**Kick-off: six-axis motion platform**

A young simulator company needs a six-degree-of-freedom Stewart platform to carry its driving and flight rigs. Eight pilot labs are waiting for theirs this year, so whatever we buy in must be a catalogue item. After that we plan on 60 a year.

The rig weighs up to 300 kg, with its centre of mass up to 300 mm above the middle of the table. It bolts down with twelve M8 screws on a 400 mm circle. From mid height, each move taken alone, the table must reach ±90 mm in heave, ±100 mm in surge and sway, and ±15 degrees in roll, pitch and yaw. Heave must reach 250 mm/s in short bursts. Most of a four-hour day is gentle motion.

People step onto the rig, so the parked table top may be at most 620 mm above the floor. The footprint must stay within 1.5 x 1.3 m. The labs' goods lifts limit the bare platform to 270 kg. It is slung from one hook on 1.5 m slings, at points with a marked load rating, and is held down by M12 floor anchors.

The supply is 220 V single phase, 4.5 kW. Drives and controller sit in a separate cabinet, which is not our job. The platform works indoors, in carpet dust, inside a fence with a gate switch.

If the power fails, the load must stay where it is. If control is lost and the legs run to any mix of their ends, nothing may collide or fold through, and the platform must be able to drive itself back.

Aim for a unit cost of 12,000 euros without the cabinet. We are a machine shop that makes linear actuators. We have two fitters, and at most 15,000 euros for new tooling.

---

**What 300 kg asks of one leg**

Table, upper brackets and rods add about 80 kg to the payload. Parked, the legs stand 40 degrees above level, so each carries 380 x 9.81 / 6 / sin 40° = 970 N. A tilted table with a high centre of mass loads them unevenly. I estimate 2,500 N on the worst leg within the working stroke, still to be tested. That figure sizes the drive. Stops and joints must also survive a crash.

**Getting the table under 620 mm**

A motor in line with its screw is the simplest leg. The braked motor is 91 mm long and has a 30 mm shaft. In line, with 20 mm of screw in its coupling, it makes the leg about 100 mm longer than a 42 mm belt case does. Even with the lower joints pushed out to use the full 1.5 m, the table then parks near 630 mm. So the motor folds back beside the barrel. The parked leg is 569 mm between joints, and the table top is at 560 mm.

The joints lie in pairs 96 mm apart, whose middles are 586 mm from the centre below and 312 mm above. A leg's level run is 436 mm. With 150 mm between the limit switches, heave is √(728.5² − 436²) − √(578.5² − 436²) = 203 mm.

**Joints that tilt far enough**

Ball-type rod ends are cheap but usually tilt only some 15 degrees, and I expect about 31 degrees in the worst working pose. Each leg end therefore gets a universal joint: a cross shaft on two taper roller bearings, straddled by a fork on needle cups. The fork clears the 22 mm shaft to 47 degrees, where 43 cos 47° − 25 sin 47° leaves 11 mm, the shaft's radius.

On a flat base, a parked leg would stand 43 degrees off square to its lower shaft. A 25 degree wedge under each lower bracket brings that down to 20.

The shaft is toughened 42CrMo4. At the drive's peak thrust of 8,300 N, its 22 mm neck sees 4,150 N x 47 mm / 1,045 mm³ = 187 MPa.

**Thrust from 4.5 kW**

Six motors at 750 W use the whole supply. A 60 mm servo gives 1.27 N m rated and 3.8 N m peak. Driving a 5 mm lead screw directly, it would push 2π x 1.27 x 0.87 / 0.005 = 1,390 N, which is too little. An AT5 belt from 18 to 36 teeth doubles that to 2,780 N, with 8,300 N at peak. Leg speed is 6,000 / 60 x 2.5 = 250 mm/s.

The belt pulls 3.8 N m / 14.3 mm = 265 N at peak. The four-circuit nut is rated at 30 kN static, and each of the two screw bearings at 21 kN.

A ball screw runs back under load, so every motor has a 2 N m brake. It holds 2 x 2π / 0.0025 = 5,000 N, friction not counted. The rod has no key: its free turn is the leg's sixth freedom.

**Ending the travel before the linkage folds**

With two opposite legs out and four in, a platform like this reaches a dead point. An electronic interlock could guard it, but not with control lost. So the stroke itself is limited. Beyond the switches there are 10 mm to the rear buffer and 5 mm to the front one, then 5 mm of squeeze, then metal. I estimate that the dead point lies 16 mm beyond the front metal stops with the other legs on their rear ones, or 6 mm beyond the stops at both ends.

The buffers are polyurethane rings. If all six legs run into the worst mix at full speed on their brakes alone, I estimate 28 kN on a leg's joints.

**Where the mass and the money go**

The 32 mm aluminium table weighs 41 kg. A steel one of equal stiffness, about 22 mm thick, would weigh 82 kg and take the platform from 240 to about 281 kg. The base can be steel: a 16 mm S235 ring, cut from plate, 63 kg.

The cost aim settles three things:

- Upper and lower brackets are the same, so cheeks, forks and cross shafts run at 720 a year.
- The fork is investment cast in steel. Milled from solid, more than half the block would become chips. The casting is fed through its hub, and only the hub's end, the bosses' faces, the seats, circlip grooves, flats and threads are machined.
- The barrel is an aluminium extrusion with its bore, flutes and switch slots drawn in, which a bored bar would need cut.

Fork and barrel are the only shapes that need a mould or a die. The rest is cut from plate or sheet, milled from bar or turned, with a few drilling jigs. The rear block's bearing seat and thread are turned in one chucking. In each bracket, a ground rib keys both cheeks and the floor, so nothing is welded and straightened.

**Bought parts and leads**

Motors, ball screws, belts, pulleys, bearings, seals, switches and lifting points come from catalogues, but the screws' ends and the pulleys' hubs and bores are machined to order. Each leg has three plugs on short leads: motor with brake, encoder, and limit switches. Base and table each have an earth screw. There are no hoses.

**Building it with two fitters**

Wedges and bracket floors go onto the base. Bearing cups and seals are pressed into loose cheeks. Each leg is built complete on the bench, with its lower joint. The table lies face down while its brackets are built and the legs are screwed into their forks. Then it is turned over and hoisted above the base, and the lower cheeks slide onto the shafts. Nuts then set the bearing preload.

A lid lets the belt be inspected, and a screw in the case's end sets its tension. Changing the belt means taking the leg off its foot.

**Check against the brief**

- Payload 300 kg: to be tested. Rated thrust is 2,780 N against an estimated 2,500 N.
- Heave ±90 mm: met, ±101 mm.
- Surge and sway ±100 mm; roll, pitch and yaw ±15 degrees: met. From mid height these moves need legs of 587 to 721 mm, and the switches allow 578.5 to 728.5 mm.
- Heave at 250 mm/s: met. The slowest place is the top, with 250 x 728.5 / 583 = 312 mm/s.
- Four-hour duty: to be tested. Rated thrust is steady only up to half speed.
- Parked height 620 mm: met, 560 mm.
- Footprint 1.5 x 1.3 m: met when parked, 1,360 x 1,185 mm, as the table reaches 7 mm past the base on one side. Moved 100 mm that way, it makes 1,285 mm, also within the limit.
- Mass 270 kg: met by estimate, 240 kg; weigh the first one.
- Lifting: met. The slings hang asin(699 / 1,500) = 28 degrees from plumb. If only two carry, each point sees 240 / 2 / cos 28° = 136 kg against 400 kg marked.
- Rig screws and floor anchors: met, with twelve M8 threads on 400 mm and twelve 13.5 mm holes.
- Supply 4.5 kW: met for heave, which takes 380 x 9.81 x 0.25 / 0.87 = 1,070 W at 250 mm/s. All six motors at 750 W would, with their losses, draw more than the supply gives, so the controller must prevent that.
- Catalogue parts only: missed in part, by the screws' ends and the pulleys' hubs and bores. We must buy both plain from the catalogue and machine them ourselves, which costs lathe hours. The fork's casting and the barrel's extrusion are no catalogue items either, so for the eight pilots we must mill forks from solid and bore barrels from bar.
- Dust: to be tested. Rod wipers, O-rings and sintered breathers close the cylinders.
- Power failure: to be tested. The brakes hold 5,000 N against an estimated 4,600 N with the legs on their metal stops. They act through the belts, so a torn belt would free its leg. Each leg must therefore get two 10 mm belts side by side instead of one of 16 mm, so that if one tears, the other still carries the brake's 2 N m / 14.3 mm = 140 N.
- Lost control: to be tested, with a reserve of 16 mm at the front stops alone, or 6 mm at both ends, and 8,300 N to drive back. It isn't shown that legs, motors and table stay clear of each other in every mix: that must be worked out, and the overloads listed below must be cured.
- Cost and tooling: not costed. Both must be priced against the 12,000 and 15,000 euros before release. The shared bracket, cast fork and extruded barrel serve them.

Weak spots that stay open:

- If all six legs miss their switches at full speed and peak thrust, a screw may see 31 kN, above the nut's and bearing's ratings. Their tracks must then be checked. Longer, softer buffers must bring the force below 21 kN, or a larger nut and bearings must be fitted.
- At 28 kN a cross shaft's neck reaches about 630 MPa, close to yield, so the shafts need checking too. Those softer buffers or a thicker neck must lower this stress, and the notch at the neck's sharp corner, not counted here, must be worked out.
- The ball nut has no wipers and is greased by hand through a port in the barrel. That is done under the raised table, so steel props to hold it up must be added before release. The model still lacks these props and has one 16 mm belt on each leg instead of the two 10 mm ones.

design.py (build123d, millimetres) builds the pieces and their assembly, and ends with product, the parts list, where each made piece names the folder of its shop programs. Its other words: bodies: what moves as one, the first standing still; joins: how the copies of a body hold; joints: a tree, each at 0 in the pose drawn; stops: copies that meet at the end of a range; loops: pins that close a linkage; couples: gears, screws, belts and cables; cables: drawn only; order: each copy with the way it comes from, and how far; show: about six seconds of the product at work; stands: false if it is held, hung or bolted down; mounted: what a wall, door or bench holds; carries: the load of its use; yearly: how many are made in a year; spec: the ratings, loads, sizes and flows of such a product; drives: what moves each axis; tools: tool points with their payload; unit: two parts of one bought reducer or screw. Part 1 of 3:

FILE: design.py
"""Six-axis Stewart motion platform: six fold-back ball-screw cylinders on twelve universal joints."""
import math

from build123d import *


# Metric threads and common allowances
PITCH = {3: 0.5, 4: 0.7, 5: 0.8, 6: 1.0, 8: 1.25, 10: 1.5, 16: 2.0}
CLEAR = {3: 3.4, 4: 4.5, 5: 5.5, 6: 6.6, 8: 9.0, 10: 11.0}
TAP_DRILL = {3: 2.5, 4: 3.3, 5: 4.2, 6: 5.0, 8: 6.8, 10: 8.5, 16: 14.0}
HEAD = {4: 7.0, 5: 8.5, 6: 10.0, 8: 13.0}  # ISO 4762
COUNTERBORE = {4: 8.0, 5: 9.0, 6: 11.0, 8: 14.0}
SUNK_HEAD = {10: 22.4, 16: 33.6}  # ISO 10642
SOCKET = {3: 2.0, 4: 3.0, 5: 4.0, 6: 5.0, 8: 6.0, 10: 6.0, 16: 10.0}
SINK = 0.5  # a head lies this far under the face
LEAD_IN = 0.5
SLIP = 0.06  # off a spigot
DOWEL_D, DOWEL_L, DOWEL_DEPTH, DOWEL_PRESS = 8, 20, 11, 0.02  # pressed into the base, the wedges' slopes and the table
DOWEL_SLOT_PLAY, DOWEL_SLOT_RUN = 0.02, 1  # of each pair, one dowel stands in a round hole and the other in a slot that points at it
EARTH_M, EARTH_L, EARTH_TAP, EARTH_WASHER = 6, 12, 13, (12, 6.4, 1.6)  # one behind the rear wedge, one under the table

# Base, with three stations at 120 degrees; at a station y points outward
BASE_SIDES, OPENING_SIDES, BASE_T, BASE_CORNER_R = (1130, 230), (790, 175), 16, 4
BASE_EDGE = 0.3  # the cut edges are broken by hand before coating
ANCHOR_D = 13.5  # for M12 floor anchors
ANCHORS = [(side * 105, y) for side in (1, -1) for y in (549, 661)]
EYE_X, EYE_Y, EYE_M, EARTH_Y = 104, 691, 10, 700

# Swivel lifting points to EN 1677-1, sold with their rating marked. The bolt's foot is screwed tight onto bare metal, and the ring turns on it into the sling's pull.
# The platform is lifted parked and without payload, on three slings of 1500 or longer, which pass clear of the table.
EYE_OUT, EYE_IN, EYE_H, EYE_COLLAR, EYE_COLLAR_H = 42, 25, 45, 25, 9
EYE_SHANK, EYE_FOOT_T, EYE_NECK_D, EYE_HEAD_D, EYE_HEAD_H, EYE_SOCKET, EYE_PLAY = 15, 2, 12, 15, 5, 6, 0.1
EYE_HEAD_TOP = EYE_H - (EYE_OUT + EYE_IN) / 2  # flush with the inside of the ring
EYE_HEAD_AT = EYE_HEAD_TOP - EYE_HEAD_H
EYE_TURNS = (60, -95, 110)  # where the rings rest with no sling on them

# Wedge
WEDGE_AT, WEDGE_L, WEDGE_TOE, WEDGE_ANGLE, WEDGE_SEAT = 529, 150, 5, 25, 89
WEDGE_HEEL = WEDGE_TOE + WEDGE_L * math.tan(math.radians(WEDGE_ANGLE))
WEDGE_SCREWS = [(side * 32, y) for side in (1, -1) for y in (70, 130)]
WEDGE_DOWELS = [(0, 50), (0, 135)]
WEDGE_TAP, SLOPE_TAP = 17, 16

# Bracket: a floor, two cheeks and a rib, the same above and below
BRACKET_W, BRACKET_GAP, BRACKET_H, AXIS_H, PAIR = 150, 104, 80, 55, 96
FLOOR_T, REBATE = 12, 2  # rebates and grooves
CHEEK_T, CHEEK_CHAMFER = 24, 5
BRACKET_L = BRACKET_GAP + 2 * CHEEK_T
CHEEK_FOOT = FLOOR_T - REBATE
CHEEK_H, CHEEK_AXIS = BRACKET_H - CHEEK_FOOT, AXIS_H - CHEEK_FOOT
CHEEK_SCREW_X, CHEEK_GRIP = 17, 51
GROOVE_W, GROOVE_R, RIB_PLAY = 12, 4.5, 0.08  # the ground rib keys both cheeks and the floor in line
RIB_T, RIB_H, RIB_SCREWS, RIB_TAP = GROOVE_W - RIB_PLAY, 52, (18, 38), 17  # the threads' depth
RIB_L = BRACKET_GAP + 2 * REBATE
LAND_W = BRACKET_GAP - 0.4  # the floor's land stays clear of the cheeks, so that the rib alone spaces them
FLOOR_SCREWS = [(x * 63, y * 32) for x in (1, -1) for y in (1, -1)]
FLOOR_DOWELS = [(side * PAIR / 2, 0) for side in (1, -1)]
CHEEK_SCREWS = [(x * CHEEK_SCREW_X, y * (BRACKET_GAP + CHEEK_T) / 2) for y in (1, -1) for x in (1, -1)]

# Table
TABLE_SIDES, TABLE_T, TABLE_TOP, TABLE_CORNER_R, TABLE_CHAMFER = (710, 195), 32, 560, 3, 1
UPPER_R = 312
PAYLOAD_CIRCLE, PAYLOAD_HOLES, TABLE_TAP = 400, 12, 20  # M8

# Cross shaft on two 30203 taper roller bearings, back to back
TAPER_BORE, TAPER_OD, TAPER_W = 17, 40, 13.25
TAPER_SEAT = TAPER_OD - 0.04  # P7: the cups are pressed in
CHEEK_LIP, JOINT_SEAL_OD, JOINT_SEAL_W = 6, 34, 5  # a drift through the seal's seat meets the cup's back
SHAFT_D, CENTRE_D, CENTRE_L, CENTRE_RUN, CENTRE_FLATS = 22, 38, 26, 8, 33
SHAFT_SHOULDER, SHAFT_END = BRACKET_GAP / 2 + CHEEK_LIP, 86
SHAFT_M, SHAFT_PITCH, SHAFT_NUT_D, SHAFT_NUT_H, SHAFT_JOURNAL = 17, 1, 28, 8.7, 12.5  # the nuts set the bearings' preload
CAP_W, CAP_R, CAP_T, CAP_BOSS_D, CAP_H, CAP_PITCH, CAP_TAP = 48, 5, 6, 42, 20, 38, 12
CAP_SPIGOT, CAP_ROOM_D, CAP_ROOM = 3, 32, 13

# Fork: a cast yoke, with its origin on the pin and z toward its hub
FORK_L, HUB_D, EAR_R, EAR_EDGE_R, EAR_BOSS_D, EAR_BOSS_FLANK = 77, 36, 25, 3, 27, 5
YOKE = [(-26, 50, 88), (-13, 56, 88), (0, 58, 88), (12, 58, 88), (24, 58, 88), (34, 58, 82), (42, 56, 71), (48, 51, 58), (53, 44, 46), (57, 37, 37), (61, 35, 35)]  # z, and the oval along and across the pin
SLOT_W, SLOT_DEPTH, SLOT_R = 34, 43, 10  # the slot clears the shaft to 47 degrees
HUB_FLATS, HUB_FLAT_L, HUB_M, HUB_SET_Z = 32, 13, 16, 69  # flats, thread and set screw
PIN_D, PIN_PRESS, PIN_PLAY = 15, 0.04, 0.1
CUP_D, CUP_L, CUP_END, CUP_SPAN = 22, 10, 2.5, 55  # as on a 22 x 55 drive-shaft cross
CUP_SEAT = CUP_D - 0.04  # the cups are pressed in
RING_GROOVE_D, RING_GROOVE_W, RING_T = 23, 1.1, 1  # DIN 472
FOOT_W, FOOT_R, FOOT_T, FOOT_PITCH = 66, 6, 9, 54
FOOT_SLOT, FOOT_PILOT_D, FOOT_PILOT = 2, 40, 3

# Leg: z from the lower joint up the leg, the motor toward -y
BACK_T, CASE_H, BLOCK_L, BARREL_L = 10, 32, 21, 285
Z_BACK = FORK_L + FOOT_T - FOOT_SLOT
Z_CASE = Z_BACK + BACK_T
Z_BLOCK = Z_CASE + CASE_H
Z_BARREL = Z_BLOCK + BLOCK_L
Z_FRONT = Z_BARREL + BARREL_L
Z_NOSE = Z_FRONT + BLOCK_L

# Barrel and its caps: ISO 15552 size 50
BARREL_W, BARREL_R, BORE, TIE_PITCH, TIE_TAP = 64, 5, 50, 46.5, 20  # the bore is drawn to H11
FLUTE = [(9, 0), (12, 2.5), (17, 2.5), (20, 0)]  # along a face from its middle, and depth
SENSOR_X, SENSOR_MOUTH, SENSOR_W, SENSOR_LIP, SENSOR_DEPTH = 14, 5, 6.6, 1.4, 5  # two slots in the top face
ENTRY_W, ENTRY_L, ENTRY_DEPTH = 7, 30, 2  # a gap in each slot's lips at the rear end, where the lead rises and the switch lifts out
BREATHERS, BREATHER_M = (37, 261), 8
# The ball nut is greased through a port in the underside. With the table raised, a nozzle reaches the bare screw there;
# the nut has no wipers, and runs over that spot at mid stroke.
PORT_AT, PORT_M, PORT_PLUG_D, PORT_PLUG_H, PORT_PLUG_L, PORT_SOCKET = BARREL_L / 2, 8, 12, 3, 6, 4
SPIGOT_L, O_RING_CORD, O_GROOVE_D, O_GROOVE_W, O_GROOVE_AT = 5, 1.5, 47.6, 2, 1
NIPPLE_M, NIPPLE_TAP, GREASE_D, REAR_NIPPLE, FRONT_NIPPLE = 6, 6, 3, 16, 10  # threads and grease ways

# Fixed end of the screw: two 60 degree screw support bearings, back to back between two lip seals. One nut clamps pulley, bearings and collar.
# The seal in the retainer keeps the grease from the belt; the one in the block lets the surplus pass into the barrel.
THRUST_BORE, THRUST_OD, THRUST_W, THRUST_AT = 12, 32, 10, -4
PILOT_D, PILOT_L, RETAINER_M, RETAINER_L = 42, 12, 35, 8
RETAINER_SLOT, RETAINER_SLOT_DEPTH = 4, 2
SEAL_LAND_D, SCREW_SEAL_OD, SCREW_SEAL_W, SEAL_LEDGE_D, GREASE_GAP, SEAL_COLLAR_L = 20, 26, 4, 22, 1, 6
LOCK_NUT_D, LOCK_NUT_H, SCREW_SOCKET = 21, 7.6, 6  # a hexagon key holds the screw while the nut is tightened
CASE_SCREWS, CASE_TAP = [(x * 24, y * 11) for x in (1, -1) for y in (1, -1)], 12
RETAINER_LEDGE = RETAINER_L - GREASE_GAP - SCREW_SEAL_W
Z_THRUST = Z_BLOCK + THRUST_AT
Z_COLLAR = Z_THRUST + 2 * THRUST_W

# Stops: a polyurethane buffer at each end, and metal behind it. The strike plate meets the rear block's rim, the piston's nose the bush's end.
# The rear buffer gives about 6.5 kN/mm and takes 80 J, the front one 5 kN/mm and 60 J. A leg that runs into one at full speed and peak thrust,
# under the rated load, halts before the metal, with at most 19.5 kN on nut and bearing.
SQUEEZE = 5  # from the first touch to the metal
STOP_SEAT, BARB, BARB_W = 3, 0.4, 1.5  # each snaps into an undercut in its cap
REAR_STOP_D, REAR_STOP_BORE, REAR_STOP_L, RIM_BORE = 41, 22, 22, 45  # the rim leaves it room to bulge
FRONT_STOP_D, FRONT_STOP_BORE, FRONT_STOP_L, FRONT_STOP_FOOT_D = 48, 39.5, 27, 43
PISTON_NOSE_D, PISTON_NOSE_L = 39, 8
STRIKE_D, STRIKE_BORE, STRIKE_T = 49, 18, 8
Z_REAR_STOP = Z_BARREL + SPIGOT_L - STOP_SEAT

# Front cap
ROD_D, ROD_PLAY, ROD_BORE, ROD_L = 35, 0.1, 25, 241.5
BUSH_OD, BUSH_SEAT, BUSH_LEDGE_D, WIPER_OD, WIPER_W = 39, 15, 35.4, 45, 5
BUSH_PRESS, BUSH_CLOSES = 0.08, 0.06  # its bore closes to size as it is pressed in
FRONT_STOP_AT = STOP_SEAT - SPIGOT_L
BUSH_L = BUSH_SEAT + FRONT_STOP_L - PISTON_NOSE_L - SQUEEZE
BUSH_LEDGE = FRONT_STOP_AT + BUSH_SEAT
BUSH_AT = BUSH_LEDGE - BUSH_L

# Ball screw 16 x 5 with a DIN 69051 form B nut, and the piston
SCREW_D, SCREW_LEAD, SCREW_THREAD_END, SCREW_END_D, SCREW_TIP_L = 16, 5, 402, 10, 10  # the nut ends 8 short of the tip support
NUT_D, NUT_L, NUT_FLANGE_D, NUT_FLANGE_T, NUT_FLATS, NUT_CIRCLE = 28, 45, 48, 10, 40, 38
NUT_SCREWS = [(NUT_CIRCLE / 2 * math.sin(math.radians(a)), NUT_CIRCLE / 2 * math.cos(math.radians(a))) for a in (-45, 0, 45, 135, 180, 225)]
PISTON_D, PISTON_L, NUT_SEAT, PISTON_TAP, PISTON_SET_Z, PISTON_VENT_D = 49.4, 57, 32, 14, 43, 2.5
GUIDE_AT, GUIDE_W, GUIDE_GROOVE_D, GUIDE_OD = 3, 15, 47, 49.9
MAGNET_AT, MAGNET_W, MAGNET_GROOVE_D, MAGNET_OD = 24, 5, 42, 49
ROD_M, ROD_THREAD_L, ROD_END_M, ROD_END_L, FINE, RELIEF = 32, 21, 27, 18, 1.5, 3
COLLAR_T, STUD_L = 4, 24
TIP_D, TIP_L = 24.6, 14
Z_STRIKE = Z_REAR_STOP + REAR_STOP_L  # with the rod right in
Z_NUT = Z_STRIKE + STRIKE_T
Z_PISTON = Z_NUT + NUT_FLANGE_T
Z_ROD = Z_PISTON + PISTON_L
CLOSED_LENGTH = Z_ROD + ROD_L + COLLAR_T + FORK_L
TRAVEL = Z_FRONT + FRONT_STOP_AT - FRONT_STOP_L - (Z_ROD - PISTON_NOSE_L)  # from buffer to buffer
WORKING_STROKE = 150  # from switch to switch
REAR_OVERTRAVEL = 10  # twice what is left at the front, as the load pushes a leg in

# Belt drive: AT5 to ISO 17396, 300 long, 16 wide, on two bought pulleys that are flanged on opposite sides
BELT_PITCH, BELT_TEETH, BELT_W, BELT_BACK, BELT_CORD = 5, 60, 16, 1.5, 0.61
TOOTH_TIP, TOOTH_H, TOOTH_FLANK, GAP_FLOOR = 2.5, 1.2, 25, 2.7  # of the belt and of the pulleys, without their small radii
MOTOR_TEETH, SCREW_TEETH, PULLEY_FACE, PULLEY_FLANGE_T, SCREW_FLANGE_D, MOTOR_FLANGE_D = 18, 36, 16.5, 1.5, 60, 32
MOTOR_HUB_D, MOTOR_HUB_L, SCREW_KEY, MOTOR_KEY = 26, 7.5, (4, 16, 2.5, 1.8), (5, 20, 3, 2.3)  # DIN 6885: width, length, depth in shaft and hub
NUT_ROOM_D, NUT_ROOM = 32, 8  # in the screw's pulley, for the lock nut and its socket spanner
MOTOR_PULLEY_R, SCREW_PULLEY_R = (round(n * BELT_PITCH / math.tau - BELT_CORD, 2) for n in (MOTOR_TEETH, SCREW_TEETH))
PULLEY_L = PULLEY_FACE + PULLEY_FLANGE_T
Z_SCREW_PULLEY = Z_CASE + 1
Z_MOTOR_PULLEY = Z_SCREW_PULLEY + PULLEY_FLANGE_T
Z_BELT = Z_MOTOR_PULLEY + (PULLEY_FACE - BELT_W) / 2
CENTRES = 81.2  # of the pulleys, at which the belt is taut

# Belt case
CASE_W, CASE_TOP, CASE_BOTTOM, CASE_R, LID_T = 70, 33, -116, 2, 2
CASE_DEPTH, CASE_ROOM_R, CASE_FILLET, WINDOW_W = 20, 31, 4.5, 26
MOTOR_BAY_W, MOTOR_BAY_L, MOTOR_BAY_DEPTH, BELT_TAKE_UP = 60, 62.5, 28.5, 1.5  # the motor plate lies behind the pulley's flange, clear of the belt's edge
COVER_SCREWS = [(side * 29.5, y) for side in (1, -1) for y in (-43, -CENTRES)]
COVER_M, COVER_BOSS_R, COVER_TAP, FOOT_TAP = 4, 4, 9, 14
CASE_DOWELS, CASE_DOWEL_D, CASE_DOWEL_L = [(side * 30.5, -35) for side in (1, -1)], 4, 10
LID_L, LID_SCREW_X, LID_INSET, LID_TAP = BACK_T + CASE_H, 20, 5, 5  # the threads' depth
PLATE_W, PLATE_T, PLATE_HOLE, PLATE_NOTCH_R = 59, 8, 36, 8

# Servo motor: 60 mm flange, 50 mm pilot, 70 mm hole circle, 14 x 30 shaft
MOTOR_W, MOTOR_PILOT_D, MOTOR_PILOT, MOTOR_CIRCLE, MOTOR_SHAFT_D, MOTOR_SHAFT_L = 60, 50, 3, 70, 14, 30
MOTOR_FLANGE_T, MOTOR_BODY_L, MOTOR_SHIELD_L, ENCODER_L, ENCODER_W = 7, 62, 12, 17, 55
MOTOR_PITCH = MOTOR_CIRCLE / math.sqrt(2)
MOTOR_NM, MOTOR_PEAK_NM, BRAKE_NM, MOTOR_RPM, EFFICIENCY = 1.27, 3.8, 2, 6000, 0.87
LEG_PER_TURN = SCREW_LEAD * MOTOR_TEETH / SCREW_TEETH
OUTLET_X, OUTLET_Y, OUTLET_W, PLUG_L = 7, 34, 22, 24
SWITCH_L, SWITCH_H = 29, 4.6
SWITCHES = [Z_PISTON + MAGNET_AT + MAGNET_W / 2 + trip for trip in (REAR_OVERTRAVEL, REAR_OVERTRAVEL + WORKING_STROKE)]
SHORT_STRIP_L, STRIP_GAP, STRIP_H, STRIP_WALL, STRIP_BARB = 40, 0.5, 4, 0.8, 0.6  # a long and a short strip cover each slot
STRIP_L = SHORT_STRIP_L + WORKING_STROKE
LEAD_OFF, LEAD_BEND, LEAD_PITCH = 4.5, 13, 3  # the switches' two leads round the rear block

BELOW = (Align.CENTER, Align.CENTER, Align.MAX)
ABOVE = (Align.CENTER, Align.CENTER, Align.MIN)


def square(pitch, y=0):
    """Four places on a square."""
    return [(a * pitch / 2, y + b * pitch / 2) for b in (1, -1) for a in (1, -1)]


def stations(points, turn=0):
    """The places of one station, at all three."""
    return [tuple(Vector(x, y).rotate(Axis.Z, turn + 120 * k))[:2] for k in range(3) for x, y in points]


def hexagon(long, short, turn=0):
    """The corners of a triangle with its tips cut off."""
    reach = (2 * long + short) / (2 * math.sqrt(3))
    return stations([(short / 2, reach), (-short / 2, reach)], turn)


def half_section(profile):
    """The sketch of a round piece, from its (diameter, z) corners."""
    with BuildSketch(Plane.XZ) as section:
        Polygon(*[(d / 2, z) for d, z in profile], align=None)
    return section.sketch


def ring_profile(outside, bore, length, edge=0.3):
    """A ring with broken edges."""
    return [(bore, edge), (bore + 2 * edge, 0), (outside - 2 * edge, 0), (outside, edge), (outside, length - edge), (outside - 2 * edge, length), (bore + 2 * edge, length), (bore, length - edge)]


def drilled(d, depth):
    """A hole down from the current places."""
    Cylinder(d / 2, depth, align=BELOW, mode=Mode.SUBTRACT)


def drill_depth(m, depth):
    """How far the tap drill goes for a blind thread."""
    return depth + 3 * PITCH[m]


def tapped(m, depth):
    """A blind thread down from the current places."""
    drilled(m, depth)
    drilled(TAP_DRILL[m], drill_depth(m, depth))


def chamfered(d, depth, mouth=LEAD_IN):
    """A bore with a lead-in, or a countersunk hole."""
    drilled(d, depth)
    Cone(d / 2, d / 2 + mouth, mouth, align=BELOW, mode=Mode.SUBTRACT)


def counterbored(m, depth, sunk=None):
    """A hole for a socket cap screw whose head lies under the face."""
    drilled(CLEAR[m], depth)
    drilled(COUNTERBORE[m], sunk or m + SINK)


def facing(x, y, z, way):
    """A place on a face whose outside lies that way."""
    return Plane((x, y, z), z_dir=way).location


UP, DOWN, RIGHT, LEFT, BACK, FRONT = (0, 0, 1), (0, 0, -1), (1, 0, 0), (-1, 0, 0), (0, 1, 0), (0, -1, 0)
SLOPE = Pos(0, 0, WEDGE_TOE) * Rot(WEDGE_ANGLE, 0, 0) * Pos(0, WEDGE_SEAT, 0)
BASE_SCREWS = stations([(x, WEDGE_AT + y) for x, y in WEDGE_SCREWS])
BASE_DOWELS = stations([(x, WEDGE_AT + y) for x, y in WEDGE_DOWELS])
EYE_HOLES = stations([(-EYE_X, EYE_Y), (EYE_X, EYE_Y)])
TABLE_DOWELS = stations([(x, UPPER_R + y) for x, y in FLOOR_DOWELS], 60)
TABLE_SCREWS = stations([(x, UPPER_R + y) for x, y in FLOOR_SCREWS], 60)
PAYLOAD_SCREWS = [tuple(Vector(PAYLOAD_CIRCLE / 2, 0).rotate(Axis.Z, 360 * k / PAYLOAD_HOLES))[:2] for k in range(PAYLOAD_HOLES)]


# Frame

def dowel_slot(x, y, turn=0, d=DOWEL_D):
    with BuildSketch() as slot:
        with Locations((x, y)):
            SlotOverall(d + DOWEL_SLOT_RUN, d + DOWEL_SLOT_PLAY, rotation=turn)
    return slot.sketch


def make_base():
    with BuildPart() as base:
        with BuildSketch() as plate:
            Polygon(*hexagon(*BASE_SIDES), align=None)
            Polygon(*hexagon(*OPENING_SIDES), align=None, mode=Mode.SUBTRACT)
            fillet(plate.vertices(), BASE_CORNER_R)
        extrude(amount=BASE_T)
        chamfer(base.faces().filter_by(Axis.Z).edges(), BASE_EDGE)
        for places, d in ((stations(ANCHORS), ANCHOR_D), (EYE_HOLES, EYE_M), ([(0, EARTH_Y)], EARTH_M)):
            with Locations(*[(x, y, BASE_T) for x, y in places]):
                chamfered(d, BASE_T)
        with Locations(*[(x, y, BASE_T) for x, y in BASE_DOWELS]):
            chamfered(DOWEL_D - DOWEL_PRESS, BASE_T)
        with Locations(*[facing(x, y, 0, DOWN) for x, y in BASE_SCREWS]):
            chamfered(CLEAR[10], BASE_T, (SUNK_HEAD[10] - CLEAR[10]) / 2 + SINK)
    return base.part


def make_table():
    with BuildPart() as table:
        with BuildSketch() as plate:
            Polygon(*hexagon(*TABLE_SIDES, 60), align=None)
            fillet(plate.vertices(), TABLE_CORNER_R)
        extrude(amount=TABLE_T)
        chamfer(table.edges().group_by(Axis.Z)[-1], TABLE_CHAMFER)
        with Locations(*[(x, y, TABLE_T) for x, y in PAYLOAD_SCREWS]):
            tapped(8, TABLE_TAP)
            chamfered(8, TABLE_TAP)
        with Locations(*[(x, y, TABLE_T) for x, y in TABLE_SCREWS]):
            chamfered(TAP_DRILL[8], TABLE_T)
        with Locations(*[facing(x, y, 0, DOWN) for x, y in TABLE_SCREWS]):
            drilled(8, TABLE_TAP)
        with Locations(*[facing(x, y, 0, DOWN) for x, y in TABLE_DOWELS]):
            chamfered(DOWEL_D - DOWEL_PRESS, DOWEL_DEPTH + 1)
        with Locations(facing(0, 0, 0, DOWN)):
            tapped(EARTH_M, EARTH_TAP)
    return table.part


def make_wedge():
    with BuildPart() as wedge:
        with BuildSketch(Plane.YZ):
            Polygon((0, 0), (WEDGE_L, 0), (WEDGE_L, WEDGE_HEEL), (0, WEDGE_TOE), align=None)
        extrude(amount=BRACKET_W / 2, both=True)
        with Locations(*[facing(x, y, 0, DOWN) for x, y in WEDGE_SCREWS]):
            tapped(10, WEDGE_TAP)
        with Locations(*[SLOPE * Pos(x, y) for x, y in FLOOR_SCREWS]):
            tapped(8, SLOPE_TAP)
        for places, d in (([SLOPE * Pos(x, y) for x, y in FLOOR_DOWELS], DOWEL_D - DOWEL_PRESS), ([facing(x, y, 0, DOWN) for x, y in WEDGE_DOWELS], DOWEL_D)):
            with Locations(*places):
                chamfered(d, DOWEL_DEPTH)
                drilled(DOWEL_D - 0.2, DOWEL_DEPTH + 1)
        extrude(dowel_slot(*WEDGE_DOWELS[1], 90), DOWEL_DEPTH, mode=Mode.SUBTRACT)
    return wedge.part


def make_bracket_floor():
    with BuildPart() as floor:
        Box(BRACKET_W, BRACKET_L, FLOOR_T, align=ABOVE)
        with BuildSketch(Plane.XY.offset(FLOOR_T)):
            Rectangle(BRACKET_W, BRACKET_L)
            Rectangle(BRACKET_W, LAND_W, mode=Mode.SUBTRACT)
            Rectangle(GROOVE_W, BRACKET_L)
        extrude(amount=-REBATE, mode=Mode.SUBTRACT)
        chamfer(floor.edges().filter_by(Axis.Y).group_by(Axis.Z)[-1].sort_by(Axis.X)[1:3], LEAD_IN)
        with Locations(*[(x, y, FLOOR_T) for x, y in FLOOR_SCREWS]):
            drilled(CLEAR[8], FLOOR_T)
        with Locations(*[(x, y, FLOOR_T) for x, y in CHEEK_SCREWS]):
            drilled(8, FLOOR_T)
        with Locations((*FLOOR_DOWELS[0], FLOOR_T)):
            drilled(DOWEL_D, FLOOR_T)
        extrude(dowel_slot(*FLOOR_DOWELS[1]), FLOOR_T, mode=Mode.SUBTRACT)
    return floor.part


CHEEK_OUTLINE = [(-BRACKET_W / 2, 0), (BRACKET_W / 2, 0), (BRACKET_W / 2, CHEEK_H - CHEEK_CHAMFER), (BRACKET_W / 2 - CHEEK_CHAMFER, CHEEK_H), (CHEEK_CHAMFER - BRACKET_W / 2, CHEEK_H), (-BRACKET_W / 2, CHEEK_H - CHEEK_CHAMFER)]
CHEEK_BORES = [(side * PAIR / 2, CHEEK_AXIS) for side in (1, -1)]
CAP_SCREWS = [(x + u, y + v) for x, y in CHEEK_BORES for u, v in square(CAP_PITCH)]
GROOVE_TOP = RIB_H + GROOVE_R


def make_cheek():
    """It lies on its inner face, with its foot along x."""
    with BuildPart() as cheek:
        with BuildSketch():
            Polygon(*CHEEK_OUTLINE, align=None)
        extrude(amount=CHEEK_T)
        with Locations(*[(x, y, CHEEK_T) for x, y in CHEEK_BORES]):
            chamfered(TAPER_SEAT, CHEEK_T - CHEEK_LIP)
        with Locations(*[facing(x, y, 0, DOWN) for x, y in CHEEK_BORES]):
            chamfered(JOINT_SEAL_OD, CHEEK_LIP)
        with Locations(*[(x, y, CHEEK_T) for x, y in CAP_SCREWS]):
            tapped(5, CAP_TAP)
        with Locations(*[(0, y, CHEEK_T) for y in RIB_SCREWS]):
            counterbored(6, CHEEK_T)
            chamfered(COUNTERBORE[6], LEAD_IN)
        with Locations(*[facing(side * CHEEK_SCREW_X, CHEEK_H, CHEEK_T / 2, BACK) for side in (1, -1)]):
            counterbored(8, CHEEK_H, CHEEK_H - CHEEK_GRIP)
            chamfered(COUNTERBORE[8], LEAD_IN)
        with BuildSketch():
            RectangleRounded(GROOVE_W, 2 * GROOVE_TOP, GROOVE_R)
        extrude(amount=REBATE, mode=Mode.SUBTRACT)
    return cheek.part


def make_rib():
    with BuildPart() as rib:
        Box(RIB_T, RIB_L, RIB_H, align=ABOVE)
        chamfer(rib.edges().filter_by(Axis.Z), LEAD_IN)
        with Locations(*[facing(0, side * RIB_L / 2, z, (0, side, 0)) for side in (1, -1) for z in RIB_SCREWS]):
            tapped(6, RIB_TAP)
    return rib.part


# Universal joint

CAP_SPIGOT_D = TAPER_SEAT - SLIP
CAP_BLANK_D = 65
CAP_BOSS = [(CAP_BOSS_D - 2, CAP_H), (CAP_BOSS_D, CAP_H - 1), (CAP_BOSS_D, CAP_T), (CAP_BLANK_D, CAP_T)]
CAP_SEAT = [(CAP_SPIGOT_D - 1, -CAP_SPIGOT), (CAP_SPIGOT_D, LEAD_IN - CAP_SPIGOT), (CAP_SPIGOT_D, 0), (CAP_BLANK_D, 0)]
CAP_INSIDE = [(CAP_ROOM_D + 1, -CAP_SPIGOT), (CAP_ROOM_D, LEAD_IN - CAP_SPIGOT), (CAP_ROOM_D, CAP_ROOM)]


def make_bearing_cap():
    with BuildPart() as cap:
        revolve(half_section([(0, CAP_H), *CAP_BOSS, *CAP_SEAT[::-1], *CAP_INSIDE, (0, CAP_ROOM)]), Axis.Z)
        with BuildSketch():
            RectangleRounded(CAP_W, CAP_W, CAP_R)
        extrude(amount=CAP_H, both=True, mode=Mode.INTERSECT)
        with Locations(*[(x, y, CAP_T) for x, y in square(CAP_PITCH)]):
            drilled(CLEAR[5], CAP_T)
    return cap.part


SHAFT_THREAD_AT = SHAFT_SHOULDER + SHAFT_JOURNAL
SHAFT_HALF = [(SHAFT_M - 2, SHAFT_END), (SHAFT_M, SHAFT_END - 1), (SHAFT_M, SHAFT_THREAD_AT + 2), (SHAFT_M - 1.6, SHAFT_THREAD_AT + 2), (SHAFT_M - 1.6, SHAFT_THREAD_AT),
              (TAPER_BORE, SHAFT_THREAD_AT), (TAPER_BORE, SHAFT_SHOULDER), (SHAFT_D - 1, SHAFT_SHOULDER), (SHAFT_D, SHAFT_SHOULDER - LEAD_IN),
              (SHAFT_D, CENTRE_L / 2 + CENTRE_RUN), (CENTRE_D, CENTRE_L / 2)]


def make_cross_shaft():
    with BuildPart() as shaft:
        revolve(half_section([(0, SHAFT_END), *SHAFT_HALF, *[(d, -z) for d, z in SHAFT_HALF[::-1]], (0, -SHAFT_END)]), Axis.Z)
        Box(CENTRE_FLATS, 2 * CENTRE_D, 2 * SHAFT_END, mode=Mode.INTERSECT)
        with Locations(facing(CENTRE_FLATS / 2, 0, 0, RIGHT), facing(-CENTRE_FLATS / 2, 0, 0, LEFT)):
            chamfered(PIN_D, CENTRE_FLATS / 2)
    return shaft.part


PIN_OD, TRUNNION_D, PIN_SEAT, PIN_HALF = PIN_D + PIN_PRESS, PIN_D - 0.01, CENTRE_FLATS / 2, CUP_SPAN / 2 - CUP_END - PIN_PLAY / 2
PIN_END = [(TRUNNION_D - 1, PIN_HALF), (TRUNNION_D, PIN_HALF - 1), (TRUNNION_D, PIN_SEAT), (PIN_OD, PIN_SEAT)]


def make_fork_pin():
    """Only its middle is pressed; the needles' tracks pass the shaft's hole freely."""
    with BuildPart() as pin:
        revolve(half_section([(0, PIN_HALF), *PIN_END, *[(d, -z) for d, z in PIN_END[::-1]], (0, -PIN_HALF)]), Axis.Z)
    return pin.part


EAR_FACE = CUP_SPAN / 2 + RING_GROOVE_W + 1.5  # of the boss round each cup


def fork_casting(stock=0):
    """Two domed ears with rounded rims on a round hub, with so much stock on the hub's end and on the bosses."""
    with BuildPart() as yoke:
        for z, along_pin, across_pin in YOKE:
            with BuildSketch(Plane.XY.offset(z)):
                Ellipse(across_pin / 2, along_pin / 2, rotation=90)
        loft()
        with BuildSketch(Plane.YZ):
            with Locations((0, FORK_L / 2)):
                SlotCenterToCenter(FORK_L, 2 * EAR_R, rotation=90)
        extrude(amount=EAR_FACE, both=True, mode=Mode.INTERSECT)
        rim = [edge for edge in yoke.edges().filter_by(GeomType.BSPLINE) if abs(math.hypot((edge @ 0.5).Y, min((edge @ 0.5).Z, 0)) - EAR_R) < 0.001]  # where the dome meets the ears' outline
        fillet(rim, EAR_EDGE_R)
        with Locations((0, 0, SLOT_DEPTH)):
            Cylinder(HUB_D / 2, FORK_L + stock - SLOT_DEPTH, align=ABOVE)
        with Locations(*[facing(side * (EAR_FACE + stock), 0, 0, (side, 0, 0)) for side in (1, -1)]):
            Cone(EAR_BOSS_D / 2 + EAR_BOSS_FLANK, EAR_BOSS_D / 2 - stock, EAR_BOSS_FLANK + stock, align=BELOW)
        with BuildSketch(Plane.XZ):
            RectangleRounded(SLOT_W, 2 * SLOT_DEPTH, SLOT_R)
        extrude(amount=FORK_L, both=True, mode=Mode.SUBTRACT)
    return yoke.part


def make_fork():
    with BuildPart() as fork:
        add(fork_casting())
        with Locations(*[(0, side * (HUB_FLATS + HUB_D) / 2, FORK_L) for side in (1, -1)]):
            Box(HUB_D, HUB_D, HUB_FLAT_L, align=BELOW, mode=Mode.SUBTRACT)
        with Locations((0, 0, FORK_L)):
            drilled(HUB_M, FORK_L)
        with Locations(facing(0, -HUB_FLATS / 2, HUB_SET_Z, FRONT)):
            drilled(5, HUB_FLATS / 2)
        for side in (1, -1):
            with Locations(facing(side * EAR_FACE, 0, 0, (side, 0, 0))):
                chamfered(CUP_SEAT, EAR_FACE, 0.3)
            with Locations(facing(side * (CUP_SPAN / 2 + RING_GROOVE_W), 0, 0, (side, 0, 0))):
                drilled(RING_GROOVE_D, RING_GROOVE_W)
    return fork.part


FOOT_BORE, FOOT_SLOT_W = HUB_M + 1, HUB_FLATS + 0.1


def make_fork_foot():
    with BuildPart() as foot:
        with BuildSketch():
            RectangleRounded(FOOT_W, FOOT_W, FOOT_R)
        extrude(amount=-FOOT_T)
        Cylinder((FOOT_PILOT_D - SLIP) / 2, FOOT_PILOT, align=ABOVE)
        chamfer(foot.edges().group_by(Axis.Z)[-1], LEAD_IN)
        with Locations((0, 0, -FOOT_T)):
            Box(FOOT_W, FOOT_SLOT_W, FOOT_SLOT, align=ABOVE, mode=Mode.SUBTRACT)
        with Locations((0, 0, FOOT_PILOT)):
            chamfered(FOOT_BORE, FOOT_PILOT + FOOT_T, (SUNK_HEAD[HUB_M] - FOOT_BORE) / 2)
        with Locations(*square(FOOT_PITCH)):
            drilled(CLEAR[6], FOOT_T)
    return foot.part


# Belt case

def case_outline():
    with BuildSketch() as outline:
        with Locations((0, (CASE_TOP + CASE_BOTTOM) / 2)):
            Rectangle(CASE_W, CASE_TOP - CASE_BOTTOM)
        fillet(outline.vertices().group_by(Axis.Y)[0], CASE_R)
    return outline.sketch


def motor_bay():
    """The pocket in which the motor plate slides, with a boss at each side."""
    with BuildSketch() as bay:
        with Locations((0, -CENTRES)):
            Rectangle(MOTOR_BAY_W, MOTOR_BAY_L)
        with Locations(*COVER_SCREWS[1::2]):
            Circle(COVER_BOSS_R, mode=Mode.SUBTRACT)
        fillet(bay.vertices(), CASE_FILLET)
    return bay.sketch


BELT_LEAN = math.asin((SCREW_PULLEY_R - MOTOR_PULLEY_R) / CENTRES)


def belt_way(grow):
    """The two pulleys and the spans between them, so much larger all round."""
    large, small = SCREW_PULLEY_R + grow, MOTOR_PULLEY_R + grow
    across, along = math.cos(BELT_LEAN), -math.sin(BELT_LEAN)
    with BuildSketch() as way:
        with BuildLine():
            top = ThreePointArc((large * across, large * along), (0, large), (-large * across, large * along))
            bottom = ThreePointArc((-small * across, small * along - CENTRES), (0, -CENTRES - small), (small * across, small * along - CENTRES))
            Line(top @ 1, bottom @ 0)
            Line(bottom @ 1, top @ 0)
        make_face()
    return way.sketch


FOOT_TOP, FOOT_LOW = square(FOOT_PITCH)[:2], square(FOOT_PITCH)[2:]
CASE_DOWEL_DEPTH = CASE_DOWEL_L / 2 + 1
TENSION_Z = MOTOR_BAY_DEPTH - PLATE_T / 2
CASE_SUNK = 5 + SINK
MOTOR_SLOT_W = MOTOR_PILOT_D + 0.1


def make_belt_case():
    """Its open side is at z = 0."""
    with BuildPart() as case:
        extrude(case_outline(), CASE_H)
        extrude(belt_way(CASE_ROOM_R - SCREW_PULLEY_R), CASE_DEPTH, dir=UP, mode=Mode.SUBTRACT)
        extrude(motor_bay(), MOTOR_BAY_DEPTH, dir=UP, mode=Mode.SUBTRACT)
        with Locations((0, CASE_TOP, 0)):
            Box(WINDOW_W, CASE_TOP, CASE_DEPTH, align=ABOVE, mode=Mode.SUBTRACT)
        with BuildSketch():
            with Locations((0, -CENTRES)):
                SlotCenterToCenter(2 * BELT_TAKE_UP, MOTOR_SLOT_W, rotation=90)
            with Locations(*square(MOTOR_PITCH, -CENTRES)):
                SlotCenterToCenter(2 * BELT_TAKE_UP, CLEAR[5], rotation=90)
        extrude(amount=CASE_H, mode=Mode.SUBTRACT)
        with Locations((0, 0, CASE_H)):
            chamfered(PILOT_D, CASE_H)
        with Locations(*[facing(x, y, CASE_DEPTH, DOWN) for x, y in CASE_SCREWS]):
            counterbored(5, CASE_H, CASE_SUNK)
        with Locations(*[facing(x, y, 0, DOWN) for x, y in COVER_SCREWS]):
            tapped(COVER_M, COVER_TAP)
        with Locations(*[facing(x, y, 0, DOWN) for x, y in FOOT_TOP]):
            tapped(6, FOOT_TAP)
        with Locations(*[facing(x, y, 0, DOWN) for x, y in CASE_DOWELS]):
            chamfered(CASE_DOWEL_D - DOWEL_PRESS, CASE_DOWEL_DEPTH, 0.3)
            drilled(CASE_DOWEL_D - 0.2, CASE_DOWEL_DEPTH + 1)
        with Locations(*[facing(side * LID_SCREW_X, CASE_TOP, CASE_H - LID_INSET, BACK) for side in (1, -1)]):
            tapped(3, LID_TAP)
        with Locations(facing(0, CASE_BOTTOM, TENSION_Z, FRONT)):
            drilled(CLEAR[4], CASE_DEPTH)
    return case.part


FOOT_SEAT_DEPTH = FOOT_PILOT + SINK


def make_back_plate():
    with BuildPart() as plate:
        extrude(case_outline(), BACK_T)
        with Locations(facing(0, 0, 0, DOWN)):
            chamfered(FOOT_PILOT_D, FOOT_SEAT_DEPTH)
        with Locations(*[facing(x, y, 0, DOWN) for x, y in COVER_SCREWS]):
            counterbored(COVER_M, BACK_T)
        for places, d in ((FOOT_TOP, CLEAR[6]), (FOOT_LOW, 6), (CASE_DOWELS[:1], CASE_DOWEL_D)):
            with Locations(*[(x, y, BACK_T) for x, y in places]):
                drilled(d, BACK_T)
        extrude(dowel_slot(*CASE_DOWELS[1], d=CASE_DOWEL_D), BACK_T, mode=Mode.SUBTRACT)
        with Locations(*[facing(side * LID_SCREW_X, CASE_TOP, LID_INSET, BACK) for side in (1, -1)]):
            tapped(3, LID_TAP)
    return plate.part


LID_SCREWS = [(x * LID_SCREW_X, y * (LID_L / 2 - LID_INSET)) for x in (1, -1) for y in (1, -1)]


def lid_outline():
    with BuildSketch() as outline:
        RectangleRounded(CASE_W, LID_L, 1)
        with Locations(*LID_SCREWS):
            Circle(CLEAR[3] / 2, mode=Mode.SUBTRACT)
    return outline.sketch


def make_case_lid():
    with BuildPart() as lid:
        extrude(lid_outline(), LID_T)
    return lid.part


def motor_plate_outline():
    with BuildSketch() as outline:
        RectangleRounded(PLATE_W, PLATE_W, (PLATE_W - MOTOR_PITCH) / 2)
        with Locations(*[(side * (PLATE_W / 2 + 2), 0) for side in (1, -1)]):
            SlotCenterToCenter(4 * BELT_TAKE_UP, 2 * PLATE_NOTCH_R, rotation=90, mode=Mode.SUBTRACT)
        Circle(PLATE_HOLE / 2, mode=Mode.SUBTRACT)
    return outline.sketch


def make_motor_plate():
    """It takes the motor's screws, and the tension screw draws it away from the ball screw."""
    with BuildPart() as plate:
        extrude(motor_plate_outline(), PLATE_T)
        with Locations(*[(x, y, PLATE_T) for x, y in square(MOTOR_PITCH)]):
            drilled(5, PLATE_T)
        with Locations(facing(0, -PLATE_W / 2, PLATE_T / 2, FRONT)):
            drilled(4, PLATE_W / 2)
    return plate.part


# Cylinder

def barrel_corners():
    """The extrusion's outline as (x, y, radius): two flutes in three faces, and two switch slots in the top face."""
    half = BARREL_W / 2
    flute = [(u, depth, 1) for u, depth in FLUTE]
    slot = [(SENSOR_X + side * w / 2, depth, 0.4) for side in (-1, 1) for w, depth in ((SENSOR_MOUTH, 0), (SENSOR_MOUTH, SENSOR_LIP), (SENSOR_W, SENSOR_LIP), (SENSOR_W, SENSOR_DEPTH))[::-side]]
    corners = []
    for k, steps in enumerate((flute, flute, slot, flute)):
        face = [(-u, depth, r) for u, depth, r in steps[::-1]] + steps + [(half, 0, BARREL_R)]
        corners += [(*tuple(Vector(u, depth - half).rotate(Axis.Z, 90 * k))[:2], r) for u, depth, r in face]
    return corners


def barrel_outline():
    corners = barrel_corners()
    with BuildSketch() as outline:
        Polygon(*[(x, y) for x, y, _ in corners], align=None)
        for radius in (BARREL_R, 1):
            fillet([v for v in outline.vertices() if any(r == radius and math.dist((x, y), (v.X, v.Y)) < 0.01 for x, y, r in corners)], radius)
    return outline.sketch


def make_barrel():
    with BuildPart() as barrel:
        extrude(barrel_outline(), BARREL_L)
        for z, way in ((0, DOWN), (BARREL_L, UP)):
            with Locations(facing(0, 0, z, way)):
                chamfered(BORE, BARREL_L, 0.8)
            with Locations(*[facing(x, y, z, way) for x, y in square(TIE_PITCH)]):
                tapped(8, TIE_TAP)
        with Locations(*[facing(0, BARREL_W / 2, z, BACK) for z in BREATHERS]):
            drilled(BREATHER_M, BARREL_W / 2)
        with Locations(facing(0, -BARREL_W / 2, PORT_AT, FRONT)):
            drilled(PORT_M, BARREL_W / 2)
        with BuildSketch(Plane.XZ.offset(-BARREL_W / 2)):
            with Locations(*[(side * SENSOR_X, 0) for side in (1, -1)]):
                SlotCenterToCenter(2 * ENTRY_L, ENTRY_W, rotation=90)
        extrude(amount=ENTRY_DEPTH, mode=Mode.SUBTRACT)
    return barrel.part


BLOCK_BLANK_D = 88
SPIGOT_D = BORE - 2 * SLIP


def spigot(z, way, length=SPIGOT_L):
    """A cap's spigot with its O-ring groove, from its end to the face at z."""
    steps = [(SPIGOT_D - 1, length), (SPIGOT_D, length - LEAD_IN), (SPIGOT_D, O_GROOVE_AT + O_GROOVE_W), (O_GROOVE_D, O_GROOVE_AT + O_GROOVE_W), (O_GROOVE_D, O_GROOVE_AT), (SPIGOT_D, O_GROOVE_AT), (SPIGOT_D, 0), (BLOCK_BLANK_D, 0)]
    return [(d, z + way * rise) for d, rise in steps]


def stop_seat(d, z, way):
    """The recess for a stop ring, from its mouth at z down to its undercut floor."""
    steps = [(d + 1, 0), (d, LEAD_IN), (d, STOP_SEAT - BARB_W), (d + 1, STOP_SEAT - BARB_W), (d + 1, STOP_SEAT)]
    return [(size, z + way * depth) for size, depth in steps]


THRUST_TOP, REAR_TOP = THRUST_AT + 2 * THRUST_W, BLOCK_L + SPIGOT_L
SEAL_TOP = THRUST_TOP + GREASE_GAP + SCREW_SEAL_W
REAR_PILOT = [(PILOT_D - SLIP - 1, -PILOT_L), (PILOT_D - SLIP, LEAD_IN - PILOT_L), (PILOT_D - SLIP, 0), (BLOCK_BLANK_D, 0)]
REAR_INSIDE = [(RETAINER_M, -PILOT_L), (RETAINER_M, THRUST_AT - 2.5), (RETAINER_M + 0.4, THRUST_AT - 2.5), (RETAINER_M + 0.4, THRUST_AT + 0.5), (THRUST_OD + 1, THRUST_AT + 0.5), (THRUST_OD, THRUST_AT + 1), (THRUST_OD, THRUST_TOP),
               (SCREW_SEAL_OD + 1, THRUST_TOP), (SCREW_SEAL_OD, THRUST_TOP + LEAD_IN), (SCREW_SEAL_OD, SEAL_TOP), (SEAL_LEDGE_D, SEAL_TOP), (SEAL_LEDGE_D, REAR_TOP - STOP_SEAT)]
RIM_TOP = Z_STRIKE - SQUEEZE - Z_BLOCK
REAR_SPIGOT = spigot(BLOCK_L, 1, RIM_TOP - BLOCK_L)
REAR_STOP_RECESS = [(RIM_BORE + 0.6, RIM_TOP), (RIM_BORE, RIM_TOP - 0.3), (RIM_BORE, REAR_TOP), *stop_seat(REAR_STOP_D, REAR_TOP, -1)]

def make_rear_block():
    """Its spigot runs on as a rim round the buffer: the rigid stop of the way in."""
    with BuildPart() as block:
        revolve(half_section([*REAR_SPIGOT, *REAR_PILOT[::-1], *REAR_INSIDE, *REAR_STOP_RECESS[::-1]]), Axis.Z)
        with BuildSketch():
            RectangleRounded(BARREL_W, BARREL_W, BARREL_R)
        extrude(amount=RIM_TOP, both=True, mode=Mode.INTERSECT)
        with Locations(*[facing(x, y, 0, DOWN) for x, y in square(TIE_PITCH)]):
            counterbored(8, BLOCK_L)
        with Locations(*[facing(x, y, 0, DOWN) for x, y in CASE_SCREWS]):
            tapped(5, CASE_TAP)
        with Locations(facing(0, BARREL_W / 2, REAR_NIPPLE, BACK)):
            tapped(NIPPLE_M, NIPPLE_TAP)
            drilled(GREASE_D, BARREL_W / 2)
    return block.part


FRONT_STOP_RECESS = stop_seat(FRONT_STOP_FOOT_D, -SPIGOT_L, 1)
FRONT_INSIDE = [(BUSH_OD + 1, FRONT_STOP_AT), (BUSH_OD, FRONT_STOP_AT + LEAD_IN), (BUSH_OD, BUSH_LEDGE), (BUSH_LEDGE_D, BUSH_LEDGE), (BUSH_LEDGE_D, BLOCK_L - WIPER_W)]
WIPER_RECESS = [(WIPER_OD + 1, BLOCK_L), (WIPER_OD, BLOCK_L - LEAD_IN), (WIPER_OD, BLOCK_L - WIPER_W)]


def make_front_cap():
    with BuildPart() as cap:
        revolve(half_section([*spigot(0, -1), (BLOCK_BLANK_D, BLOCK_L), *WIPER_RECESS, *FRONT_INSIDE[::-1], *FRONT_STOP_RECESS[::-1]]), Axis.Z)
        with BuildSketch():
            RectangleRounded(BARREL_W, BARREL_W, BARREL_R)
        extrude(amount=BLOCK_L, both=True, mode=Mode.INTERSECT)
        with Locations(*[(x, y, BLOCK_L) for x, y in square(TIE_PITCH)]):
            counterbored(8, BLOCK_L)
        with Locations(facing(0, BARREL_W / 2, FRONT_NIPPLE, BACK)):
            tapped(NIPPLE_M, NIPPLE_TAP)
            drilled(GREASE_D, BARREL_W / 2)
    return cap.part


RETAINER_OUTSIDE = [(RETAINER_M - 1.4, RETAINER_L), (RETAINER_M, RETAINER_L - 0.7), (RETAINER_M, 0.7), (RETAINER_M - 1.4, 0)]
RETAINER_INSIDE = [(SCREW_SEAL_OD + 1, RETAINER_L), (SCREW_SEAL_OD, RETAINER_L - LEAD_IN), (SCREW_SEAL_OD, RETAINER_LEDGE), (SEAL_LEDGE_D, RETAINER_LEDGE), (SEAL_LEDGE_D, LEAD_IN), (SEAL_LEDGE_D + 1, 0)]
SEAL_COLLAR_PROFILE = ring_profile(SEAL_LAND_D, THRUST_BORE, SEAL_COLLAR_L, LEAD_IN)
STRIKE_PROFILE = ring_profile(STRIKE_D, STRIKE_BORE, STRIKE_T)
BUSH_PROFILE = ring_profile(BUSH_OD + BUSH_PRESS, ROD_D + BUSH_CLOSES, BUSH_L)


def stop_profile(seat, bore, length, body=None):
    """A stop ring's outside and its inside, each from the struck face down to the barb at z = 0. A body that is wider than the seat bears on the spigot's end."""
    land, barb = seat - SLIP, seat + 2 * BARB
    outside = [(body - 1, length), (body, length - LEAD_IN), (body, STOP_SEAT), (land, STOP_SEAT)] if body else [(land - 2, length), (land, length - 1)]
    return [*outside, (land, BARB_W - 0.2), (barb, BARB_W - 0.2), (barb, 1), (seat - 0.2, 0)], [(bore + 1, length), (bore, length - LEAD_IN), (bore, 0)]


REAR_STOP_OUTSIDE, REAR_STOP_INSIDE = stop_profile(REAR_STOP_D, REAR_STOP_BORE, REAR_STOP_L)
FRONT_STOP_OUTSIDE, FRONT_STOP_INSIDE = stop_profile(FRONT_STOP_FOOT_D, FRONT_STOP_BORE, FRONT_STOP_L, FRONT_STOP_D)


def make_retainer():
    with BuildPart() as retainer:
        revolve(half_section(RETAINER_OUTSIDE + RETAINER_INSIDE[::-1]), Axis.Z)
        Box(2 * RETAINER_M, RETAINER_SLOT, RETAINER_SLOT_DEPTH, align=ABOVE, mode=Mode.SUBTRACT)
    return retainer.part


def make_seal_collar():
    """It gives the seal a plain land, and the bearing a full shoulder, where the ball track ends."""
    with BuildPart() as collar:
        revolve(half_section(SEAL_COLLAR_PROFILE), Axis.Z)
    return collar.part


def make_strike_plate():
    """It takes the heads of the ball nut's screws, and meets the rear stop with a flat face."""
    with BuildPart() as plate:
        revolve(half_section(STRIKE_PROFILE), Axis.Z)
        with Locations(*[facing(x, y, 0, DOWN) for x, y in NUT_SCREWS]):
            counterbored(5, STRIKE_T)
    return plate.part


def make_rod_bush():
    """It reaches into the front buffer, whose barb it locks: its end is the rigid stop of the way out."""
    with BuildPart() as bush:
        revolve(half_section(BUSH_PROFILE), Axis.Z)
        with Locations(facing(0, BUSH_OD, FRONT_NIPPLE - BUSH_AT, BACK)):
            drilled(GREASE_D, BUSH_OD)
    return bush.part


def make_rear_stop():
    with BuildPart() as stop:
        revolve(half_section(REAR_STOP_OUTSIDE + REAR_STOP_INSIDE[::-1]), Axis.Z)
    return stop.part


def make_front_stop():
    with BuildPart() as stop:
        revolve(half_section(FRONT_STOP_OUTSIDE + FRONT_STOP_INSIDE[::-1]), Axis.Z)
    return stop.part


PISTON_FACE = PISTON_L - PISTON_NOSE_L  # it meets the front buffer
PISTON_VENT_Z = NUT_SEAT + RELIEF / 2
PISTON_GROOVES = [(GUIDE_GROOVE_D, GUIDE_AT, GUIDE_AT + GUIDE_W), (MAGNET_GROOVE_D, MAGNET_AT, MAGNET_AT + MAGNET_W)]
PISTON_FRONT = [(PISTON_NOSE_D - 0.6, PISTON_L), (PISTON_NOSE_D, PISTON_L - 0.3), (PISTON_NOSE_D, PISTON_FACE), (PISTON_D - 1, PISTON_FACE), (PISTON_D, PISTON_FACE - LEAD_IN)]
PISTON_OUTSIDE = [(PISTON_D - 1, 0), (PISTON_D, LEAD_IN), *[corner for d, low, high in PISTON_GROOVES for corner in ((PISTON_D, low), (d, low), (d, high), (PISTON_D, high))], *PISTON_FRONT[::-1]]
PISTON_INSIDE = [(ROD_M, PISTON_L), (ROD_M, NUT_SEAT + RELIEF), (ROD_M + 0.4, NUT_SEAT + RELIEF), (ROD_M + 0.4, NUT_SEAT), (NUT_D, NUT_SEAT), (NUT_D, LEAD_IN), (NUT_D + 1, 0)]


def make_piston():
    """It has no key: the rod turns with the nut, which gives the leg its sixth freedom. A cross hole lets the hollow rod breathe into the barrel."""
    with BuildPart() as piston:
        revolve(half_section(PISTON_OUTSIDE + PISTON_INSIDE), Axis.Z)
        with Locations(*[facing(x, y, 0, DOWN) for x, y in NUT_SCREWS]):
            tapped(5, PISTON_TAP)
        with Locations(facing(0, PISTON_D / 2, PISTON_SET_Z, BACK)):
            drilled(5, PISTON_D / 2)
        with Locations(facing(PISTON_D / 2, 0, PISTON_VENT_Z, RIGHT)):
            drilled(PISTON_VENT_D, PISTON_D)
    return piston.part


ROD_OD = ROD_D - ROD_PLAY
ROD_TAP = ROD_END_L + 3
ROD_OUTSIDE = [(ROD_M - 2, -ROD_THREAD_L), (ROD_M, 1 - ROD_THREAD_L), (ROD_M, -RELIEF), (ROD_M - 2.2, -RELIEF), (ROD_M - 2.2, 0), (ROD_OD, 0), (ROD_OD, ROD_L - LEAD_IN), (ROD_OD - 1, ROD_L)]
ROD_INSIDE = [(ROD_END_M, ROD_L), (ROD_END_M, ROD_L - ROD_TAP), (ROD_END_M - FINE, ROD_L - ROD_TAP), (ROD_END_M - FINE, ROD_L - ROD_TAP - 5), (ROD_BORE, ROD_L - ROD_TAP - 5), (ROD_BORE, LEAD_IN - ROD_THREAD_L), (ROD_BORE + 1, -ROD_THREAD_L)]


def make_rod():
    with BuildPart() as rod:
        revolve(half_section(ROD_OUTSIDE + ROD_INSIDE), Axis.Z)
    return rod.part


ROD_END_PLUG = [(ROD_END_M - 2, -ROD_END_L), (ROD_END_M, 1 - ROD_END_L), (ROD_END_M, -RELIEF), (ROD_END_M - 2.2, -RELIEF), (ROD_END_M - 2.2, 0), (ROD_OD, 0)]
ROD_END_STUD = [(HUB_M - 3, COLLAR_T + STUD_L), (HUB_M, COLLAR_T + STUD_L - 1.5), (HUB_M, COLLAR_T + 4), (HUB_M - 3, COLLAR_T + 4), (HUB_M - 3, COLLAR_T), (ROD_OD, COLLAR_T)]


def make_rod_end():
    with BuildPart() as end:
        revolve(half_section([(0, -ROD_END_L), *ROD_END_PLUG, *ROD_END_STUD[::-1], (0, COLLAR_T + STUD_L)]), Axis.Z)
        Box(2 * ROD_D, HUB_FLATS, 4 * STUD_L, mode=Mode.INTERSECT)
    return end.part


TIP_VENTS, TIP_VENT_D = [(side * 8.5, 0) for side in (1, -1)], 3
TIP_OUTSIDE = [(TIP_D - 2, 0), (TIP_D, 1), (TIP_D, TIP_L - 1), (TIP_D - 2, TIP_L)]
TIP_INSIDE = [(CLEAR[5], TIP_L), (CLEAR[5], SCREW_TIP_L), (SCREW_END_D, SCREW_TIP_L), (SCREW_END_D, 0.3), (SCREW_END_D + 0.6, 0)]


def make_tip_support():
    """It steadies the screw's tip in the rod, and keeps the nut from running off."""
    with BuildPart() as support:
        revolve(half_section(TIP_OUTSIDE + TIP_INSIDE), Axis.Z)
        with Locations(*[(x, y, TIP_L) for x, y in TIP_VENTS]):
            drilled(TIP_VENT_D, TIP_L)
    return support.part


# Bought parts

def socket(across, z, depth):
    with BuildSketch(Plane.XY.offset(z)) as hexagon_socket:
        RegularPolygon(across / 2, 6, major_radius=False)
    extrude(hexagon_socket.sketch, -depth, mode=Mode.SUBTRACT)


def shank(m, length):
    return [(m, 0.6 - length), (m - 1.2, -length), (0, -length)]


def make_cap_screw(m, length):
    with BuildPart() as screw:
        revolve(half_section([(0, m), (0.9 * HEAD[m], m), (HEAD[m], 0.9 * m), (HEAD[m], 0), (m, 0), *shank(m, length)]), Axis.Z)
        socket(SOCKET[m], m, 0.55 * m)
    return screw.part


def make_button_screw(m, length):
    with BuildPart() as screw:
        revolve(half_section([(0, 0.55 * m), (m, 0.55 * m), (1.65 * m, 0.3 * m), (1.9 * m, 0.08 * m), (1.9 * m, 0), (m, 0), *shank(m, length)]), Axis.Z)
        socket(0.63 * m, 0.55 * m, 0.35 * m)
    return screw.part


def make_sunk_screw(m, length):
    with BuildPart() as screw:
        revolve(half_section([(0, 0), (SUNK_HEAD[m], 0), (m, (m - SUNK_HEAD[m]) / 2), *shank(m, length)]), Axis.Z)
        socket(SOCKET[m], 0, 0.4 * m)
    return screw.part


def make_set_screw(m, length):
    with BuildPart() as screw:
        revolve(half_section([(0, 0), (m, 0), *shank(m, length)]), Axis.Z)
        socket(m / 2, 0, 0.4 * length)
    return screw.part


def make_dowel(d, length):
    with BuildPart() as dowel:
        Cylinder(d / 2, length, align=ABOVE)
        chamfer(dowel.edges().filter_by(GeomType.CIRCLE), d / 10)
    return dowel.part


def make_key(width, length, *depths):
    """It lies along z, on the floor of its keyway at y = 0."""
    with BuildPart() as key:
        with BuildSketch(Plane.XZ):
            SlotOverall(length, width, rotation=90)
        extrude(amount=-width)
    return key.part


def make_lock_nut(m, d, height):
    with BuildPart() as nut:
        revolve(half_section([(m, 0), (d - 6, 0), (d, 1.5), (d, height - 0.5), (d - 1, height), (m, height)]), Axis.Z)
        with PolarLocations(d / 2, 4):
            Box(4, 4, height, align=ABOVE, mode=Mode.SUBTRACT)
    return nut.part


def make_round(profile):
    """A bought ring or cup."""
    with BuildPart() as ring:
        revolve(half_section(profile), Axis.Z)
    return ring.part


def lip_seal(bore, outside, width):
    """Its lip points along z."""
    web = min((outside - bore) / 4, 2)
    return [(outside, 0), (outside, width), (outside - 1.2 * web, width), (outside - 1.2 * web, 1.5), (bore + 2 * web, 1.5), (bore + 1.2 * web, width - 0.5), (bore, width - 0.5), (bore, width - 1.5), (bore + web, 0)]


TAPER_CUP = [(31, 0), (TAPER_OD - 1, 0), (TAPER_OD, 0.5), (TAPER_OD, 11), (36.4, 11)]
TAPER_CONE = [(TAPER_BORE, 1.25), (23, 1.25), (31.1, 2), (35.4, 10.5), (27, 11.5), (27, TAPER_W), (TAPER_BORE, TAPER_W)]  # with its rollers
THRUST_INNER = ring_profile(18.4, THRUST_BORE, THRUST_W, 0.2)
THRUST_OUTER = [(25.6, 0), (THRUST_OD - 0.6, 0), (THRUST_OD, 0.3), (THRUST_OD, THRUST_W - 0.3), (THRUST_OD - 0.6, THRUST_W), (25.6, THRUST_W), (25.6, 8), (18.6, 7), (18.6, 3), (25.6, 2)]  # with its balls
